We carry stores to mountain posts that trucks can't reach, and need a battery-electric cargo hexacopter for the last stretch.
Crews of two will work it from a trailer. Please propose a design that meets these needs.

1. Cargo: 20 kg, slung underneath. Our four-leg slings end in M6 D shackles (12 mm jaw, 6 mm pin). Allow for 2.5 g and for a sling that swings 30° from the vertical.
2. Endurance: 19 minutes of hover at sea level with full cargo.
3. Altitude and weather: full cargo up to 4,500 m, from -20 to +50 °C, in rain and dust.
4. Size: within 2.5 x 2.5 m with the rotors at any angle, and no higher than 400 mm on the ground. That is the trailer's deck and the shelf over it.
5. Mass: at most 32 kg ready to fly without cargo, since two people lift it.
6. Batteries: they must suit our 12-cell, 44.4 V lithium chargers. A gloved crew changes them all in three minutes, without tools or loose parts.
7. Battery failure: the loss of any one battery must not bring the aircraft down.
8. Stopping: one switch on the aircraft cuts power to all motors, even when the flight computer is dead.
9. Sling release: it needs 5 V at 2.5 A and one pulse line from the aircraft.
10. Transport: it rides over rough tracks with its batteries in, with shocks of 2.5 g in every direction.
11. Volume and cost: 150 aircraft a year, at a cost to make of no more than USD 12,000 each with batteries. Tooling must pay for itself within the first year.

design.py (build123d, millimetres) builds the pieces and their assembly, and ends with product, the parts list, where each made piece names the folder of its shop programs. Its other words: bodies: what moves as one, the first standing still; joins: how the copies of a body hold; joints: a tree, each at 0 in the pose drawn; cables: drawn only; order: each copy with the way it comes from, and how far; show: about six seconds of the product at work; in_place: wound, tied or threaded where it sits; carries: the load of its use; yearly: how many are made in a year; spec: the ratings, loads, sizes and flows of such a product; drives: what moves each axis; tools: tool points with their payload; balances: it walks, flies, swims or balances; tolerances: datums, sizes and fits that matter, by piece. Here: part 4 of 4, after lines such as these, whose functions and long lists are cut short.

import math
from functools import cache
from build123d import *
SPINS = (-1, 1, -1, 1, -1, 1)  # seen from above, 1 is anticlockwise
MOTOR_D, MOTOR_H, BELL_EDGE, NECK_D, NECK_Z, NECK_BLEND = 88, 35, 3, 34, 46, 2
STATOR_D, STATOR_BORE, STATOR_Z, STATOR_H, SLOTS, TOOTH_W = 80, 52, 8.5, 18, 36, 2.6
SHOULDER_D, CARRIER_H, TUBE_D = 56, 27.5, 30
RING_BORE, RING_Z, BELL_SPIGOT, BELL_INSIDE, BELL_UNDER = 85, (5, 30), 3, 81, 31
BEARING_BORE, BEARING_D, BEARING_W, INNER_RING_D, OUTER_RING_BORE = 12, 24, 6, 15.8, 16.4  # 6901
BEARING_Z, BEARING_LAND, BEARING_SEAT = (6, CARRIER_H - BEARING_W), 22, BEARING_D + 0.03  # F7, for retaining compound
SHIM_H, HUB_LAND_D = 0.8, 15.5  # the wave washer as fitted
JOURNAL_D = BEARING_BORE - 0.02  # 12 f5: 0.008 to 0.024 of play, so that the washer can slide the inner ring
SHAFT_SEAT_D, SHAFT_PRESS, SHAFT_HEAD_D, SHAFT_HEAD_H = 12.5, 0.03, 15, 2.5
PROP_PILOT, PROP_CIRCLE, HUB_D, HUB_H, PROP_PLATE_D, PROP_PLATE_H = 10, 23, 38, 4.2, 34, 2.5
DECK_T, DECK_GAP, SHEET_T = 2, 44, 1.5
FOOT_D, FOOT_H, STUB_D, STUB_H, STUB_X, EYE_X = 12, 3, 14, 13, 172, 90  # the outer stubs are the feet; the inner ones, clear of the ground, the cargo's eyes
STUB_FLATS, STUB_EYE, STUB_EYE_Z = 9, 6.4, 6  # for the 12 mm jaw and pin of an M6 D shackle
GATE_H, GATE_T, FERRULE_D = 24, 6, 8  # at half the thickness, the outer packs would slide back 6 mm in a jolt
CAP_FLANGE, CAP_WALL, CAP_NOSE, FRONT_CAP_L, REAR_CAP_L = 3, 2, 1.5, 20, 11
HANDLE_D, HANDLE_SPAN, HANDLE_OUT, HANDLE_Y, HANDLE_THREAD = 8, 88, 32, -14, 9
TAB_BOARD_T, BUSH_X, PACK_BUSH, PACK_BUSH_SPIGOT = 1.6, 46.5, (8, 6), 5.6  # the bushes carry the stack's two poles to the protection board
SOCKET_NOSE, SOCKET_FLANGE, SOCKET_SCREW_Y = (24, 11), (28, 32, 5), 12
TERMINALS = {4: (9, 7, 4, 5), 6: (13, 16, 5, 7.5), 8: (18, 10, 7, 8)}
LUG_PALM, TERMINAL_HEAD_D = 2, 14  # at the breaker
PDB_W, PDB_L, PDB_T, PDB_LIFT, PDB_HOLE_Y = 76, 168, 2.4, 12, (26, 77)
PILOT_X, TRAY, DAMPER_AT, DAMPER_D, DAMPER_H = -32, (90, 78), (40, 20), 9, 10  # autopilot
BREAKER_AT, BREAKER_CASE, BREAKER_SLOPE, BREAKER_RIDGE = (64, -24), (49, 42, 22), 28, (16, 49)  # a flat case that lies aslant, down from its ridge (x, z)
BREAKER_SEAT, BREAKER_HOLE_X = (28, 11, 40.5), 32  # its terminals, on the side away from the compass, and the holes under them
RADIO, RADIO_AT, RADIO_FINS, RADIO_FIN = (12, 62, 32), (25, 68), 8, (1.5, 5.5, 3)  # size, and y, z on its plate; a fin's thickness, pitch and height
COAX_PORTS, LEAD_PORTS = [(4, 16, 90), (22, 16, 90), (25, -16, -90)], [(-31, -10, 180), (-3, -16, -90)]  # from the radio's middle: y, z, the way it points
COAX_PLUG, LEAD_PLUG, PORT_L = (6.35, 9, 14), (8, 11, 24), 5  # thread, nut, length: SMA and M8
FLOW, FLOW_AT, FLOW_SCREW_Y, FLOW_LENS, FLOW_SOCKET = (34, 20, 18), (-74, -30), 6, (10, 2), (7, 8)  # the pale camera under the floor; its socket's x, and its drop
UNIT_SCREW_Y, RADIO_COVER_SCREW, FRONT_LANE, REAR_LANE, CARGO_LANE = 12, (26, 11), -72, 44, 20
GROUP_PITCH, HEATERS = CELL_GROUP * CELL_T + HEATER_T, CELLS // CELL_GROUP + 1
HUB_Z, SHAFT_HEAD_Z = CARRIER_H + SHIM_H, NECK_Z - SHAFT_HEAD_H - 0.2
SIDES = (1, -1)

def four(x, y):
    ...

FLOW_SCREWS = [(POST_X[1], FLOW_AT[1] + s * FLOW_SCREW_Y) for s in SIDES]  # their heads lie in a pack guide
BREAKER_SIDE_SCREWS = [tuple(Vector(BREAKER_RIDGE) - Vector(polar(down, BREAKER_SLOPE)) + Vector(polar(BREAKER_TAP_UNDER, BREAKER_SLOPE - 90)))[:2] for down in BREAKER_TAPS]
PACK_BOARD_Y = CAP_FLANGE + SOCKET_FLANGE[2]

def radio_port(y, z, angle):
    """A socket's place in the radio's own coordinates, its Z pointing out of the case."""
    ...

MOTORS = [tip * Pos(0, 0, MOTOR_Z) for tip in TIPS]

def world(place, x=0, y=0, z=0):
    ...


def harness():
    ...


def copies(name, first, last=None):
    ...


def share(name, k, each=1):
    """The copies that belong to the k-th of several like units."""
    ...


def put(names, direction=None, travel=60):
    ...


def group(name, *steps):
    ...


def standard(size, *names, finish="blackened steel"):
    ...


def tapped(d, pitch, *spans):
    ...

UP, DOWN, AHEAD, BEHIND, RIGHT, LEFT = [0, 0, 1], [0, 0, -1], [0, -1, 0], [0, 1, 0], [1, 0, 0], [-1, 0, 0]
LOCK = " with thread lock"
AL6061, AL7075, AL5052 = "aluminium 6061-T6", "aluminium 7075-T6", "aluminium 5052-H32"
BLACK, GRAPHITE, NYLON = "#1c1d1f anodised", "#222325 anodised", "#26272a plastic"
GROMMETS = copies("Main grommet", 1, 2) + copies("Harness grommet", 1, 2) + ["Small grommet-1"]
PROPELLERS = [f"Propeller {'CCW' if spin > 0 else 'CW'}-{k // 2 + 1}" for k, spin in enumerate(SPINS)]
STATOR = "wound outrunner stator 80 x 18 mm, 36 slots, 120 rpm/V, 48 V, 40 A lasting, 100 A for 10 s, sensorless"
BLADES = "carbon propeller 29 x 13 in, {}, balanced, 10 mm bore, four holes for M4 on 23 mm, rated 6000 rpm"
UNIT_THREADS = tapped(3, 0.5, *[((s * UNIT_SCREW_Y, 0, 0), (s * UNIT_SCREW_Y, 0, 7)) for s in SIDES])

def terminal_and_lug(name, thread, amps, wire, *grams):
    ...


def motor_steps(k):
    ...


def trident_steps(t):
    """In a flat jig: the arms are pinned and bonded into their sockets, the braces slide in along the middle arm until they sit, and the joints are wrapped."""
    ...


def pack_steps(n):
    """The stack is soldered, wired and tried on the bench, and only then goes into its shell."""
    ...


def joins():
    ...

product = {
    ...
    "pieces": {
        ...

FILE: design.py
        **{name: {"bought": "high-modulus carbon tape 25 mm off the roll, with epoxy laminating resin", "finish": "#2c2e30 plastic", "grams": grams} for name, grams in (("Corner wrap", 26), ("Middle wrap", 32))},
        **{f"Propeller {hand}": {"bought": BLADES.format(turns), "finish": "#1e1f21 plastic", "grams": 122} for hand, turns in (("CW", "clockwise"), ("CCW", "anticlockwise"))},
        "Motor stator": {"bought": STATOR, "material": "electrical steel M270-35A", "finish": "#3c5a48 paint", "grams": 235},
        "Motor winding": {"bought": STATOR, "material": "copper", "finish": "copper", "grams": 130},
        "Motor magnet ring": {"bought": "outrunner rotor magnet set, 42 poles, N45SH, 81 x 85 x 18 mm", "finish": "nickel", "grams": 61},
        "Preload washer": {"bought": "wave spring washer 12.1 x 15.5 x 0.2, 1.5 high, 30 N at 0.8, for bearing preload", "material": "spring steel", "finish": "steel", "grams": 0.2},
        **standard("BEARING 6901", "Bearing outer ring", "Bearing inner ring", finish="steel"),
        "Cell": {"bought": "lithium pouch cell 3.7 V 18 Ah, 10 C lasting, 17 C for 10 s", "finish": "aluminium", "grams": 270},
        "Pack heater": {"bought": "film heater 48 V 12 W on a 3 mm soft foam pad, 10 kPa at half its thickness, with thermostat and thermal fuse", "finish": "#c77a1e plastic", "grams": 8},
        "Pack handle": {"bought": "bow handle 8 mm, 88 mm centres, M4, aluminium", "material": AL6061, "finish": BLACK,
                        "threads": tapped(4, 0.7, *[((s * HANDLE_SPAN / 2, 0, 0), (s * HANDLE_SPAN / 2, 0, HANDLE_THREAD)) for s in SIDES])},
        "Deck seal": {"bought": "self-adhesive closed-cell foam tape 10 x 4.5, cut to length", "material": "foam", "finish": "black rubber"},  # drawn as squeezed
        "Cell pad": {"bought": "self-adhesive insulating foam tape, 1.5 mm, cut to length", "material": "foam", "finish": "black rubber"},  # drawn as squeezed
        **{name: {"bought": "barbed cable bush for a 23 mm hole", "material": "TPE", "finish": "black rubber"} for name in ("Arm bush", "Tee bush")},
        # The motors' plugs are drawn mated, each as one piece
        "Motor plug": {"bought": "round three-pole plug and socket, 6 mm contacts, 120 A lasting", "finish": "black plastic", "grams": 28},
        **terminal_and_lug("Phase", 4, "180 A", "12 AWG", 4.5, 3), **terminal_and_lug("Outlet", 4, "180 A", "12 AWG", 4.5, 3),
        **terminal_and_lug("Inlet", 6, "250 A", "8 AWG", 17, 8), **terminal_and_lug("Breaker", 8, "500 A lasting, 750 A for 10 s", "4 AWG", 25, 20),
        "Terminal lug": {"bought": "ring lug M8 for 4 AWG, sealed in its insulating boot", "finish": "black plastic", "grams": 13},
        "Terminal screw": {"bought": "locking terminal screw M8 x 10 with insulating cap", "finish": "black plastic", "grams": 7,
                           "threads": [{"male": True, "d": 8, "pitch": 1.25, "from": [0, 0, 0], "to": [0, 0, -LUG_PALM - TERMINALS[8][3]]}]},
        "Pack terminal": {"bought": "solder-in terminal bush M4, 8 x 6, 200 A", "material": "brass C360", "finish": "tin", "threads": tapped(4, 0.7, ((0, 0, PACK_BUSH[1]), (0, 0, -TAB_BOARD_T)))},
        "Pack socket": {"bought": "blind-mate battery socket with flange, two sunk 6 mm contacts, 120 A lasting, 300 A for 10 s, and four signal contacts, board mount", "finish": "yellow plastic", "grams": 20,
                        "threads": tapped(3, 0.5, *[((0, s * SOCKET_SCREW_Y, CAP_FLANGE), (0, s * SOCKET_SCREW_Y, PACK_BOARD_Y)) for s in SIDES])},
        "Pack plug": {"bought": "blind-mate battery plug, right-angle, overmoulded, two 6 mm pins, 120 A lasting, 300 A for 10 s, three signal pins and a short pilot pin", "finish": "black plastic", "grams": 22},
        "Pack fuse": {"bought": "surface-mount fuse 125 A 75 V, 7.3 x 5.8 x 4.2", "finish": "white plastic", "grams": 0.5},  # two side by side in each pack
        "Protection board": {"bought": "12S smart protection board for packs in parallel, 120 A lasting, 300 A for 10 s, with two-way output switch, pre-charge, pilot input, "
                                       "balancer with its pin header, current shunt, isolated CAN, thermistor and heater switch", "finish": "green plastic", "grams": 85},
        "Thermal pad": {"bought": "soft thermal pad 1 mm, 6 W/mK, insulating", "material": "silicone", "finish": "#8f96a3 rubber", "grams": 5},  # drawn as squeezed
        "Remote breaker": {"bought": "sealed flat bistable DC contactor 240 A lasting, 600 A for 20 s, two coils 48 V 0.5 A that cut themselves off, M8 terminals", "finish": "#3a3c3f plastic", "grams": 220,
                           "threads": tapped(8, 1.25, *[[(BREAKER_SEAT[0] - deep, s * BREAKER_SEAT[1], BREAKER_SEAT[2]) for deep in (0, TERMINALS[8][3] + 1.5)] for s in SIDES])
                           + tapped(3, 0.5, *[[(x, s * (BREAKER_CASE[1] / 2 - deep), z) for deep in (0, 8)] for x, z in BREAKER_SIDE_SCREWS for s in SIDES])},
        "Arming switch": {"bought": "latching panel push switch M8, changeover, 60 V 1 A, sealed", "finish": "black plastic", "grams": 4,  # its button is drawn as part of it
                          "threads": [{"male": True, "d": 8, "pitch": 0.75, "from": [0, 0, 0], "to": [0, 0, -8]}]},
        "Switch nut": {"bought": "panel nut M8 x 0.75", "material": "brass C360", "finish": "nickel", "threads": tapped(8, 0.75, ((0, 0, 0), (0, 0, 2.5)))},
        "Telemetry radio": {"bought": "telemetry and video radio module, 5 V 2 W, finned, with SMA and M8 sockets, external aerials, and a second serial port with 5 V", "finish": BLACK, "grams": 55,
                            "threads": UNIT_THREADS + tapped(3, 0.5, *[((*p, RADIO[0]), (*p, RADIO[0] - 7)) for p in four(*RADIO_COVER_SCREW)])
                            + [{"male": True, "d": d, "pitch": pitch, "from": list(world(radio_port(*p))), "to": list(world(radio_port(*p), z=PORT_L))}
                               for ports, d, pitch in ((COAX_PORTS, COAX_PLUG[0], 0.706), (LEAD_PORTS, LEAD_PLUG[0], 1)) for p in ports]},
        "Coax plug": {"bought": "SMA crimp plug, 1/4-36, sealed", "material": "brass C360", "finish": "nickel", "threads": tapped(COAX_PLUG[0], 0.706, ((0, 0, 0), (0, 0, PORT_L + 1)))},
        "Lead plug": {"bought": "round M8 cable plug, six poles, IP67", "finish": "nickel", "grams": 6, "threads": tapped(LEAD_PLUG[0], 1, ((0, 0, 0), (0, 0, PORT_L + 1)))},
        "Pilot camera": {"bought": "sealed pilot's camera, 5 V 0.4 W over its coax lead", "finish": "#74787a anodised", "grams": 14, "threads": UNIT_THREADS},
        "Navigation lamp": {"bought": "sealed LED navigation lamp, 5 V 0.1 W, with flying lead", "finish": "#c4c6c2 plastic", "grams": 3, "threads": tapped(3, 0.5, ((0, 0, 0), (0, 0, 7)))},
        "Flow camera": {"bought": "sealed downward optical-flow camera, serial, 5 V 0.2 W, with its service port under an M4 screw", "finish": "aluminium", "grams": 22,
                        "threads": tapped(3, 0.5, *[[(x - FLOW_AT[0], y - FLOW_AT[1], z) for z in (0, -7.5)] for x, y in FLOW_SCREWS])
                        + tapped(4, 0.7, [(FLOW_SOCKET[0], deep - FLOW[1] / 2, -FLOW_SOCKET[1]) for deep in (0, 8)])},
        "Command receiver": {"bought": "command receiver 2.4 GHz, 5 V 0.3 W, with two external aerials", "finish": BLACK, "grams": 18, "threads": UNIT_THREADS},
        "Rangefinder": {"bought": "downward laser rangefinder 40 m, 5 V 0.6 W", "finish": "black plastic", "grams": 20, "threads": UNIT_THREADS},
        "Cargo regulator": {"bought": "sealed DC-DC regulator, 18 to 75 V in, 5 V 5 A out, current-limited, with a servo lead passed through", "finish": BLACK, "grams": 32, "threads": UNIT_THREADS},
        "GNSS module": {"bought": "GNSS receiver with patch antenna and compass, CAN, 5 V 0.5 W", "finish": "#c9bfa5 plastic", "grams": 65},
        "Damper": {"bought": "silicone damper 9 x 10, M3 female both ends", "material": "silicone", "finish": "#3f6fb0 rubber", "grams": 2,
                   "threads": tapped(3, 0.5, ((0, 0, 0), (0, 0, 4.7)), ((0, 0, DAMPER_H), (0, 0, DAMPER_H - 4.7)))},
        "Deck spacer": {"bought": "hex spacer M4 x 44, aluminium", "material": AL6061, "finish": BLACK, "threads": tapped(4, 0.7, ((0, 0, 0), (0, 0, DECK_GAP)))},
        "Board post": {"bought": "insulating hex post M3 x 12, with brass inserts", "material": "PA6-GF30", "finish": "black plastic", "threads": tapped(3, 0.5, ((0, 0, 0), (0, 0, PDB_LIFT)))},
        "Autopilot spacer": {"bought": "spacer sleeve 3.2 x 6 x 5, aluminium", "material": AL6061, "finish": "aluminium"},
        "Main grommet": {"bought": "sealing sleeve grommet for an 18 mm hole, IP67, for 11 to 13 mm", "material": "rubber EPDM", "finish": "black rubber"},
        "Harness grommet": {"bought": "split sealing grommet for an 18 mm hole, IP66, for two 3 mm leads", "material": "rubber EPDM", "finish": "black rubber"},
        "Small grommet": {"bought": "split sealing grommet for a 12 mm hole, IP66, for one 2.5 mm lead", "material": "rubber EPDM", "finish": "black rubber"},
        "Service cap": {"bought": "translucent blanking plug for a 16 mm hole", "material": "silicone", "finish": "clear"},  # the status lamp shines through it
        "Port grommet": {"bought": "grommet for a 20 mm hole", "material": "rubber EPDM", "finish": "black rubber"},
        **{name: {"bought": "cable tie 3.6 mm on a self-adhesive mount", "material": "PA6", "finish": "black plastic"} for name in ("Pack lead tie", "Signal lead tie", "Data lead tie")},
        "Tube tie": {"bought": "cable tie 3.6 x 140, weatherproof", "material": "PA6", "finish": "white plastic"},
        **{name: {"bought": "cable tie 3.6 mm on a self-adhesive mount", "material": "PA6", "finish": "white plastic"} for name in ("Radio lead tie", "Cargo lead tie")},
        "Thumb screw": {"bought": "captive knurled panel screw M4 in a press-in ferrule, with nylon locking patch", "material": "stainless steel 303", "finish": "blackened steel",
                        "threads": [{"male": True, "d": 4, "pitch": 0.7, "from": [0, 0, -GATE_T], "to": [0, 0, -GATE_T - 7]}]},
        "Gate tether": {"bought": "plastic-coated steel wire 1.5 x 150, with a crimped eye for M4 at each end", "finish": "black plastic", "grams": 3},
        "Tether spacer": {"bought": "spacer sleeve 4.3 x 8 x 6, aluminium", "material": AL6061, "finish": "aluminium"},
        **standard("ISO7380 M3x6", "Upper bar screw" + LOCK, "Unit screw" + LOCK, "Damper screw" + LOCK, "Lamp screw" + LOCK, "Socket screw" + LOCK, "Post foot screw" + LOCK, "Lead guide screw" + LOCK),
        **standard("ISO7380 M3x6", "Radio cover screw", finish="stainless steel"), **standard("ISO7380 M3x8", "Module screw" + LOCK, finish="stainless steel"),
        **standard("ISO7380 M3x8", "Lower bar screw" + LOCK, "Guard screw" + LOCK, "Board screw" + LOCK, "Guide screw", "Camera screw" + LOCK, "Flow camera screw" + LOCK, "Cheek screw" + LOCK),
        **standard("ISO7380 M3x30", "Case screw" + LOCK), **standard("ISO7380 M4x8", "Pack terminal screw" + LOCK),
        **standard("ISO7380 M3x10", "Foot screw", "Web screw", "Cradle screw" + LOCK), **standard("ISO7380 M3x14", "Autopilot screw"), **standard("ISO7380 M3x20", "Controller screw"),
        **standard("ISO7380 M4x10", "Spacer screw" + LOCK, "Post screw" + LOCK, "End plate screw" + LOCK, "Front plate screw" + LOCK, "Handle screw" + LOCK, "Breaker screw"),
        **standard("ISO7380 M4x16", "Hub screw" + LOCK, "Rail screw" + LOCK, "Post eye screw" + LOCK), **standard("ISO7380 M4x6", "Port screw" + LOCK, "Gate eye screw" + LOCK),
        **standard("ISO4762 M4x35", "Clamp bolt" + LOCK), **standard("ISO4762 M4x10", "Tee screw" + LOCK, "Deck screw" + LOCK),
        **standard("ISO4762 M3x25", "Strap screw" + LOCK), **standard("ISO4762 M4x12", "Motor screw" + LOCK), **standard("ISO10642 M5x12", "Retainer screw" + LOCK),
        **standard("ISO10511 M4", "Breaker nut"), **standard("ISO10511 M3", "Controller nut", "Autopilot nut", "Foot nut", "Guide nut", "Web nut"),
        **standard("ISO2338 4x8", "Mount dowel", "Tee pin", finish="stainless steel"), **standard("ISO2338 6x10", "Tee dowel", finish="stainless steel"),
        **standard("ISO2338 5x40", "Elbow pin", finish="stainless steel"), **standard("ISO2338 4x6", "Arm pin", finish="stainless steel"),
        **standard("ISO2338 3x14", "Stub pin", finish="stainless steel"),
        **standard("INSERT M3x4", "Cradle insert", finish="brass"), **standard("INSERT M4x6", "Pack insert", finish="brass"),
        **standard("CLINCH M3", "Clinch nut", "Tray clinch nut"), **standard("FOOT 12x3", "Rubber foot", finish="black rubber"),
    },
    "bodies": {"frame": ["Lower deck-1"], **{
        f"rotor {k + 1}": [PROPELLERS[k], *share("Bearing inner ring", k, 2), *share("Hub screw" + LOCK, k, 4), *[share(name, k)[0] for name in (
            "Bell", "Motor shaft", "Back ring", "Motor magnet ring", "Preload washer", "Retainer", "Retainer screw" + LOCK, "Hub plate")]] for k in range(6)}},
    "joins": joins(),
    "joints": [{"name": f"rotor {k + 1}", "type": "hinge", "on": "frame", "moves": f"rotor {k + 1}", "at": list(world(MOTORS[k], z=CARRIER_H / 2)), "axis": [0, 0, SPINS[k]]} for k in range(6)],
    # Direct drive, 0.08 N m an ampere. Loaded hover: 74 N a rotor at 2800 rpm and 2.7 N m. Flat out on charged packs: 212 N at 4700 rpm and 7.8 N m.
    # The controllers brake electrically.
    "drives": [{"joint": f"rotor {k + 1}", "by": [f"Motor stator-{k + 1}", f"Motor magnet ring-{k + 1}"], "rated": 3, "peak": 8, "speed": 4700 * 6, "brake": False} for k in range(6)],
    # The sling, with its release, belongs to the cargo. It is shackled to the four eyes, and the load hangs under their middle on a line long enough to set the aircraft down beside it
    "tools": [{"on": "Cargo rail-1", "at": [0, 0, FOOT_H + STUB_EYE_Z], "payload_kg": 20}],
    "carries": [{"on": copies("Cargo eye", 1, 4), "newtons": 490}],  # the cargo at 2.5 g
    # Rails
    #   PACK   44.4 V (50.4 V full), three 12S packs of 18 Ah in parallel, 130 A in hover, 570 A for 5 s (190 A a pack; capped at 250 A a pack if one is lost):
    #          cells > tab board > output switch > 250 A of fuses > socket > plug in the side module > 8 AWG leads > an inlet terminal for each lead > shunts
    #   BUS    PACK behind the remote breaker (4 AWG): outlet terminals > 12 AWG > speed controllers, 22 A each in hover, 45 A lasting, 95 A for 5 s
    #   5 V    converters A and B on the distribution board, ahead of the breaker, each with its own fuse, diode and harness, 1 A each. Either carries the processor;
    #          A feeds GNSS and receiver (0.4 A with the processor), B rangefinder and radio, with the two cameras and the lamp behind it (0.95 A), each through a resettable fuse
    #   CARGO  PACK through a fuse of its own to the cargo regulator, 5 V 5 A, which feeds nothing but the release (2.5 A)
    #   COILS  PACK through a fourth fuse, for the arming switch, the breaker's coils and the pre-charge
    #   12 V, 3.3 V   made on each controller for its gate drivers and processor; 3.3 V on the autopilot
    # Loads and inputs
    #   Motors 1 to 6: speed controller of the same number, three 12 AWG phase leads (34 A in hover, 100 A peak) from its terminals through the tubes
    #     to a plug that draws out of the arm's end with the bush; position from the back voltage, no encoder, no brake
    #   Controllers: one DShot line each, autopilot > harness A > distribution board > signal lead; they answer with speed and temperature, hold the rotors to 4700 rpm, and stop when it falls silent
    #   Start: the autopilot sees the arming switch on ARMED, charges BUS through a PTC, and pulses the breaker shut only once BUS has come up; it then ends the charge
    #   Stop: the switch on SAFE opens the breaker without the processor, and so does a pulse from the autopilot; the pre-charge is off in both cases.
    #     The breaker is bistable: a reset, a blown fuse or a broken lead leaves it as it is
    #   GNSS and compass: CAN lead up the pedestal. Telemetry radio, command receiver, rangefinder: one serial lead each, over the deck's ends
    #   Pilot camera: coax to the radio. Flow camera and navigation lamp: a lead each from the radio, which passes their supply and data on
    #   Cargo lead: CARGO and one pulse line (autopilot > harness A > distribution board > regulator). Pack heaters: switched inside each pack by its protection board
    #   Packs: a CAN bus of their own, from the rangefinder's lead through all three plugs. Each reports its cells' volts, heat, current, charge and fuses there,
    #     to the autopilot or the charger's adapter, and balances its cells; the autopilot doesn't start unless all three deliver
    #   A pack is dead at its socket until its pilot pin is home and it hears the other two within 0.5 V of itself (at most 13 A between packs); it then pre-charges and switches on.
    #     On the ground all switch off when one is drawn, so an empty bay's pins are dead; under load a lost pilot or CAN lead leaves them on
    # The leads have slack, which is not drawn, to draw a motor's plug out of its arm
    "cables": harness(),
    # Left out: the leads are made fast to the boards before the upper deck is lowered over their free ends, and the grommets follow;
    # all six leads are plugged into the autopilot before its case goes on; a motor's half of its plug goes on after the lead guide; bells are balanced before they are fitted
    "order": [
        *[step for k in range(6) for step in motor_steps(k)], *trident_steps(0), *trident_steps(1), *[step for n in range(3) for step in pack_steps(n)],
        *[group(f"controller {k + 1}", put(share("Speed controller", k)), put(share("Phase terminal", k, 3), UP)) for k in range(6)],
        group("distribution", put(["Distribution board-1"]), put(copies("Outlet terminal", 1, 12) + copies("Breaker terminal", 1, 2), UP), put(copies("Inlet terminal", 1, 6), DOWN)),
        group("autopilot", put(["Autopilot tray-1"]), put(copies("Tray clinch nut", 1, 4), DOWN), put(copies("Autopilot spacer", 1, 4), UP), put(["Autopilot board-1"], UP), put(copies("Autopilot screw", 1, 4), UP),
              put(copies("Autopilot nut", 1, 4), DOWN)),
        group("case", put(["Autopilot case-1"]), put(copies("Port seal", 1, 2), DOWN), put(["Service cap-1"], UP)),
        group("puck", put(["Puck cradle-1"]), put(copies("Cradle insert", 1, 2), AHEAD), put(copies("Cradle insert", 3, 4), BEHIND), put(["GNSS module-1"], UP), put(["Radome-1"], UP)),
        group("arming", put(["Switch bracket-1"]), put(["Arming switch-1"], AHEAD), put(["Switch nut-1"], BEHIND)),
        group("upper deck", put(["Upper deck-1"]), put(copies("Signal lead tie", 1, 4), UP), put(copies("Pedestal leg", 1, 2), UP), put(["@arming"], UP),
              put(copies("Foot screw", 1, 6), UP), put(copies("Foot nut", 1, 6), DOWN), put(copies("Damper", 1, 4), UP), put(copies("Damper screw" + LOCK, 1, 4), DOWN), put(["@autopilot"], UP, 160),
              put(copies("Damper screw" + LOCK, 5, 8), UP), put(["Breaker bracket-1"], UP), put(copies("Breaker screw", 1, 2), UP), put(copies("Breaker nut", 1, 2), DOWN),
              put(["Remote breaker-1"], UP), put(copies("Cheek screw" + LOCK, 1, 2), AHEAD), put(copies("Cheek screw" + LOCK, 3, 4), BEHIND),
              put(["Pedestal web-1"], UP, 130), put(copies("Web screw", 1, 2), AHEAD), put(copies("Web screw", 3, 4), BEHIND), put(copies("Web nut", 1, 2), BEHIND, 20), put(copies("Web nut", 3, 4), AHEAD, 20)),
        group("floor", put(["Cage floor-1"]), put(copies("Pack guide", 1, 4), UP), put(copies("Guide screw", 1, 8), UP), put(copies("Guide nut", 1, 8), DOWN),
              put(["Flow camera-1"], DOWN), put(copies("Flow camera screw" + LOCK, 1, 2), UP), put(copies("Port screw" + LOCK, 1), AHEAD, 20)),
        group("camera web", put(["Shear web-2"]), put(["Pilot camera-1"], LEFT), put(copies("Camera screw" + LOCK, 1, 2), RIGHT)),
        *[group(f"rail {t + 1}", put(share("Cargo rail", t)), put(share("Stub", t, 2) + share("Cargo eye", t, 2), DOWN), put(share("Stub pin", t, 4), AHEAD),
                put(share("Rubber foot", t, 2), DOWN)) for t in range(2)],
        group("gate", put(["Pack gate-1"]), put(copies("Thumb screw", 1, 5), BEHIND)),
        group("front", put(["Front plate-1"]), put(copies("Clinch nut", 1, 2), BEHIND), put(copies("Module case", 1, 3), AHEAD), put(copies("Module screw" + LOCK, 1, 6), BEHIND),
              put(copies("Pack plug", 1, 3), AHEAD), put(copies("Module lid", 1, 3), AHEAD), put(copies("Module screw" + LOCK, 7, 12), AHEAD), put(["Tie bar-1"], AHEAD), put(copies("Upper bar screw" + LOCK, 1, 2), AHEAD)),

        group("right end", put(["End plate-1"]), put(["Command receiver-1", "Rangefinder-1", "Cargo regulator-1", "Data lead tie-1"], RIGHT), put(copies("Unit screw" + LOCK, 3, 8), LEFT)),
        group("radio", put(["Telemetry radio-1"]), put(copies("Radio cover screw", 1, 4), LEFT), put(copies("Coax plug", 1, 2), UP), put(["Coax plug-3", "Lead plug-2"], DOWN), put(["Lead plug-1"], AHEAD)),
        group("left end", put(["Radio plate-1"]), put(["@radio"], LEFT), put(["Navigation lamp-1"] + copies("Radio lead tie", 1, 2), LEFT),
              put(copies("Unit screw" + LOCK, 1, 2) + copies("Lamp screw" + LOCK, 1), RIGHT)),
        put(["Lower deck-1"]), put(copies("Pack lead tie", 1, 6) + copies("Cage post", 1, 8) + ["Window liner-1"], DOWN), put(copies("Post screw" + LOCK, 1, 8), UP),
        put(copies("Heat sink", 1, 6), UP), put(copies("Thermal pad", 1, 6), UP), *[put([f"@controller {k + 1}"], UP) for k in range(6)], put(copies("Controller screw", 1, 24), UP),
        put(copies("Controller nut", 1, 24), DOWN), put(copies("Board post", 1, 8) + copies("Deck spacer", 1, 4) + ["Shear web-1"], UP), put(["@camera web"], UP),
        put(copies("Post foot screw" + LOCK, 1, 8) + copies("Spacer screw" + LOCK, 1, 4), DOWN), put(["@distribution"], UP), put(copies("Board screw" + LOCK, 1, 8), UP),
        put(copies("Tube clamp", 1, 4), UP), put(["@trident 1"], UP, 80), put(["@trident 2"], UP, 80), put(copies("Clamp cap", 1, 4), UP),
        put(copies("Tee screw" + LOCK, 1, 8), DOWN), put(["@front"], AHEAD, 80), put(copies("Front plate screw" + LOCK, 1, 8), AHEAD), put(copies("Clamp bolt" + LOCK, 1, 8), DOWN),
        put(copies("Inlet lug", 1, 6), DOWN), put(["Inlet guard-1"], DOWN, 100), put(copies("Guard screw" + LOCK, 1, 8), DOWN),
        put(copies("Phase lug", 1, 18) + copies("Outlet lug", 1, 12) + copies("Breaker lug", 1, 2) + copies("Deck seal", 1, 4), UP),
        put(["@upper deck"], UP), put(copies("Deck screw" + LOCK, 1, 16) + copies("Spacer screw" + LOCK, 5, 8) + GROMMETS[2:], UP),
        {"put": GROMMETS[:2], "path": [[0, 0, 10], [60, 0, 0]]}, put(copies("Terminal lug", 1, 2), UP), put(copies("Terminal screw", 1, 2), RIGHT),
        put(["@floor"], DOWN), put(["@rail 1"], DOWN), put(["@rail 2"], DOWN), put(copies("Rail screw" + LOCK, 1, 8), DOWN), put(["Cargo lead tie-1"], AHEAD),
        put(["Tie bar-2"], AHEAD), put(copies("Lower bar screw" + LOCK, 1, 2), AHEAD),
        put(["@right end"], RIGHT), put(copies("End plate screw" + LOCK, 1, 4), RIGHT), put(["@left end"], LEFT), put(copies("End plate screw" + LOCK, 5, 8), LEFT),
        {"put": copies("Tube tie", 1, 2), "in_place": "tied"}, put(["@case"], UP, 140), put(copies("Case screw" + LOCK, 1, 4), UP),
        put(["@puck"], UP), put(["Puck hook-1"], AHEAD), put(copies("Cradle screw" + LOCK, 1, 2), AHEAD), put(["Puck hook-2"], BEHIND), put(copies("Cradle screw" + LOCK, 3, 4), BEHIND),
        *[put([f"@mount {k + 1}"], UP) for k in range(6)], put(copies("Mount strap", 1, 12), DOWN), put(copies("Strap screw" + LOCK, 1, 24), DOWN),
        put(PROPELLERS, UP), put(copies("Hub plate", 1, 6), UP), put(copies("Hub screw" + LOCK, 1, 24), UP),
        *[put([f"@pack {n}"], BEHIND, 280) for n in (1, 2, 3)], put(["@gate"], BEHIND),
        put(["Tether spacer-1"], BEHIND), put(["Gate tether-1"], BEHIND), put(copies("Gate eye screw" + LOCK, 1) + copies("Post eye screw" + LOCK, 1), BEHIND),
    ],
    # The bell sits 0.015 to 0.034 tight on its shaft. The wave washer's room is 0.8, less 0.09 or more 0.33 with the bearings' own widths
    "tolerances": {
        "Motor shaft": {"general": "ISO 2768-mK", "datums": [[0, 4, BEARING_Z[0]], [JOURNAL_D / 2, 0, CARRIER_H / 2]],
                        "features": [{"at": [JOURNAL_D / 2, 0, CARRIER_H / 2], "size": "js5", "ra": 0.4}, {"at": [(SHAFT_SEAT_D + SHAFT_PRESS) / 2, 0, MOTOR_H], "size": "js5"},
                                     {"at": [PROP_PILOT / 2 - 0.03, 0, NECK_Z + HUB_H / 2], "size": "h8"}, {"at": [SHAFT_HEAD_D / 2 - 0.4, 0, SHAFT_HEAD_Z], "place": 0.03}]},
        "Bell": {"general": "ISO 2768-mK", "datums": [[HUB_LAND_D / 2 - 0.4, 0, HUB_Z], [SHAFT_SEAT_D / 2, 0, MOTOR_H]],
                 "features": [{"at": [SHAFT_SEAT_D / 2, 0, MOTOR_H], "size": "H6"}, {"at": [RING_BORE / 2 - 0.03, 0, RING_Z[1] - 1], "size": "h7", "position": 0.04},
                              {"at": [SHAFT_HEAD_D / 2 - 0.4, 0, SHAFT_HEAD_Z], "place": 0.03}]},
        "Back ring": {"general": "ISO 2768-mK", "datums": [[(MOTOR_D + RING_BORE) / 4, 0, RING_Z[1] - RING_Z[0]], [RING_BORE / 2, 0, STATOR_H / 2]],
                      "features": [{"at": [RING_BORE / 2, 0, STATOR_H / 2], "size": "H8"}]},
        "Stator carrier": {"general": "ISO 2768-mK", "datums": [[BEARING_LAND / 2 + 0.5, 0, BEARING_Z[0] + BEARING_W], [BEARING_SEAT / 2, 0, BEARING_Z[0] + BEARING_W / 2]],
                           "features": [*[{"at": [BEARING_SEAT / 2, 0, z + BEARING_W / 2], "size": "JS7"} for z in BEARING_Z], {"at": [BEARING_LAND / 2 + 0.5, 0, BEARING_Z[1]], "place": 0.03},
                                        {"at": [STATOR_BORE / 2 - 0.03, 0, STATOR_Z + STATOR_H / 2], "size": "h7", "position": 0.04}]}},
    "show": [{"move": {f"rotor {k + 1}": turns * 360 for k, turns in enumerate(row)}, "seconds": 1.5, "steady": True}
             for row in ((1,) * 6, (4,) * 6, (8, 6) * 3, (12, 9, 10, 8, 11, 10))],
    "spec": {"grams": 25000, "volts": 44.4, "watts": 5800, "run_hours": 0.32, "use": "outdoor, vehicle", "celsius": [-20, 50], "rpm": 2800,
             "loads": [{"on": f"Motor mount-{n}", "newtons": 212, "way": UP} for n in (1, 2)],  # full thrust on a corner arm and a middle arm
             "hot": dict.fromkeys(copies("Pack heater", 1, 3 * HEATERS), 40)},
}
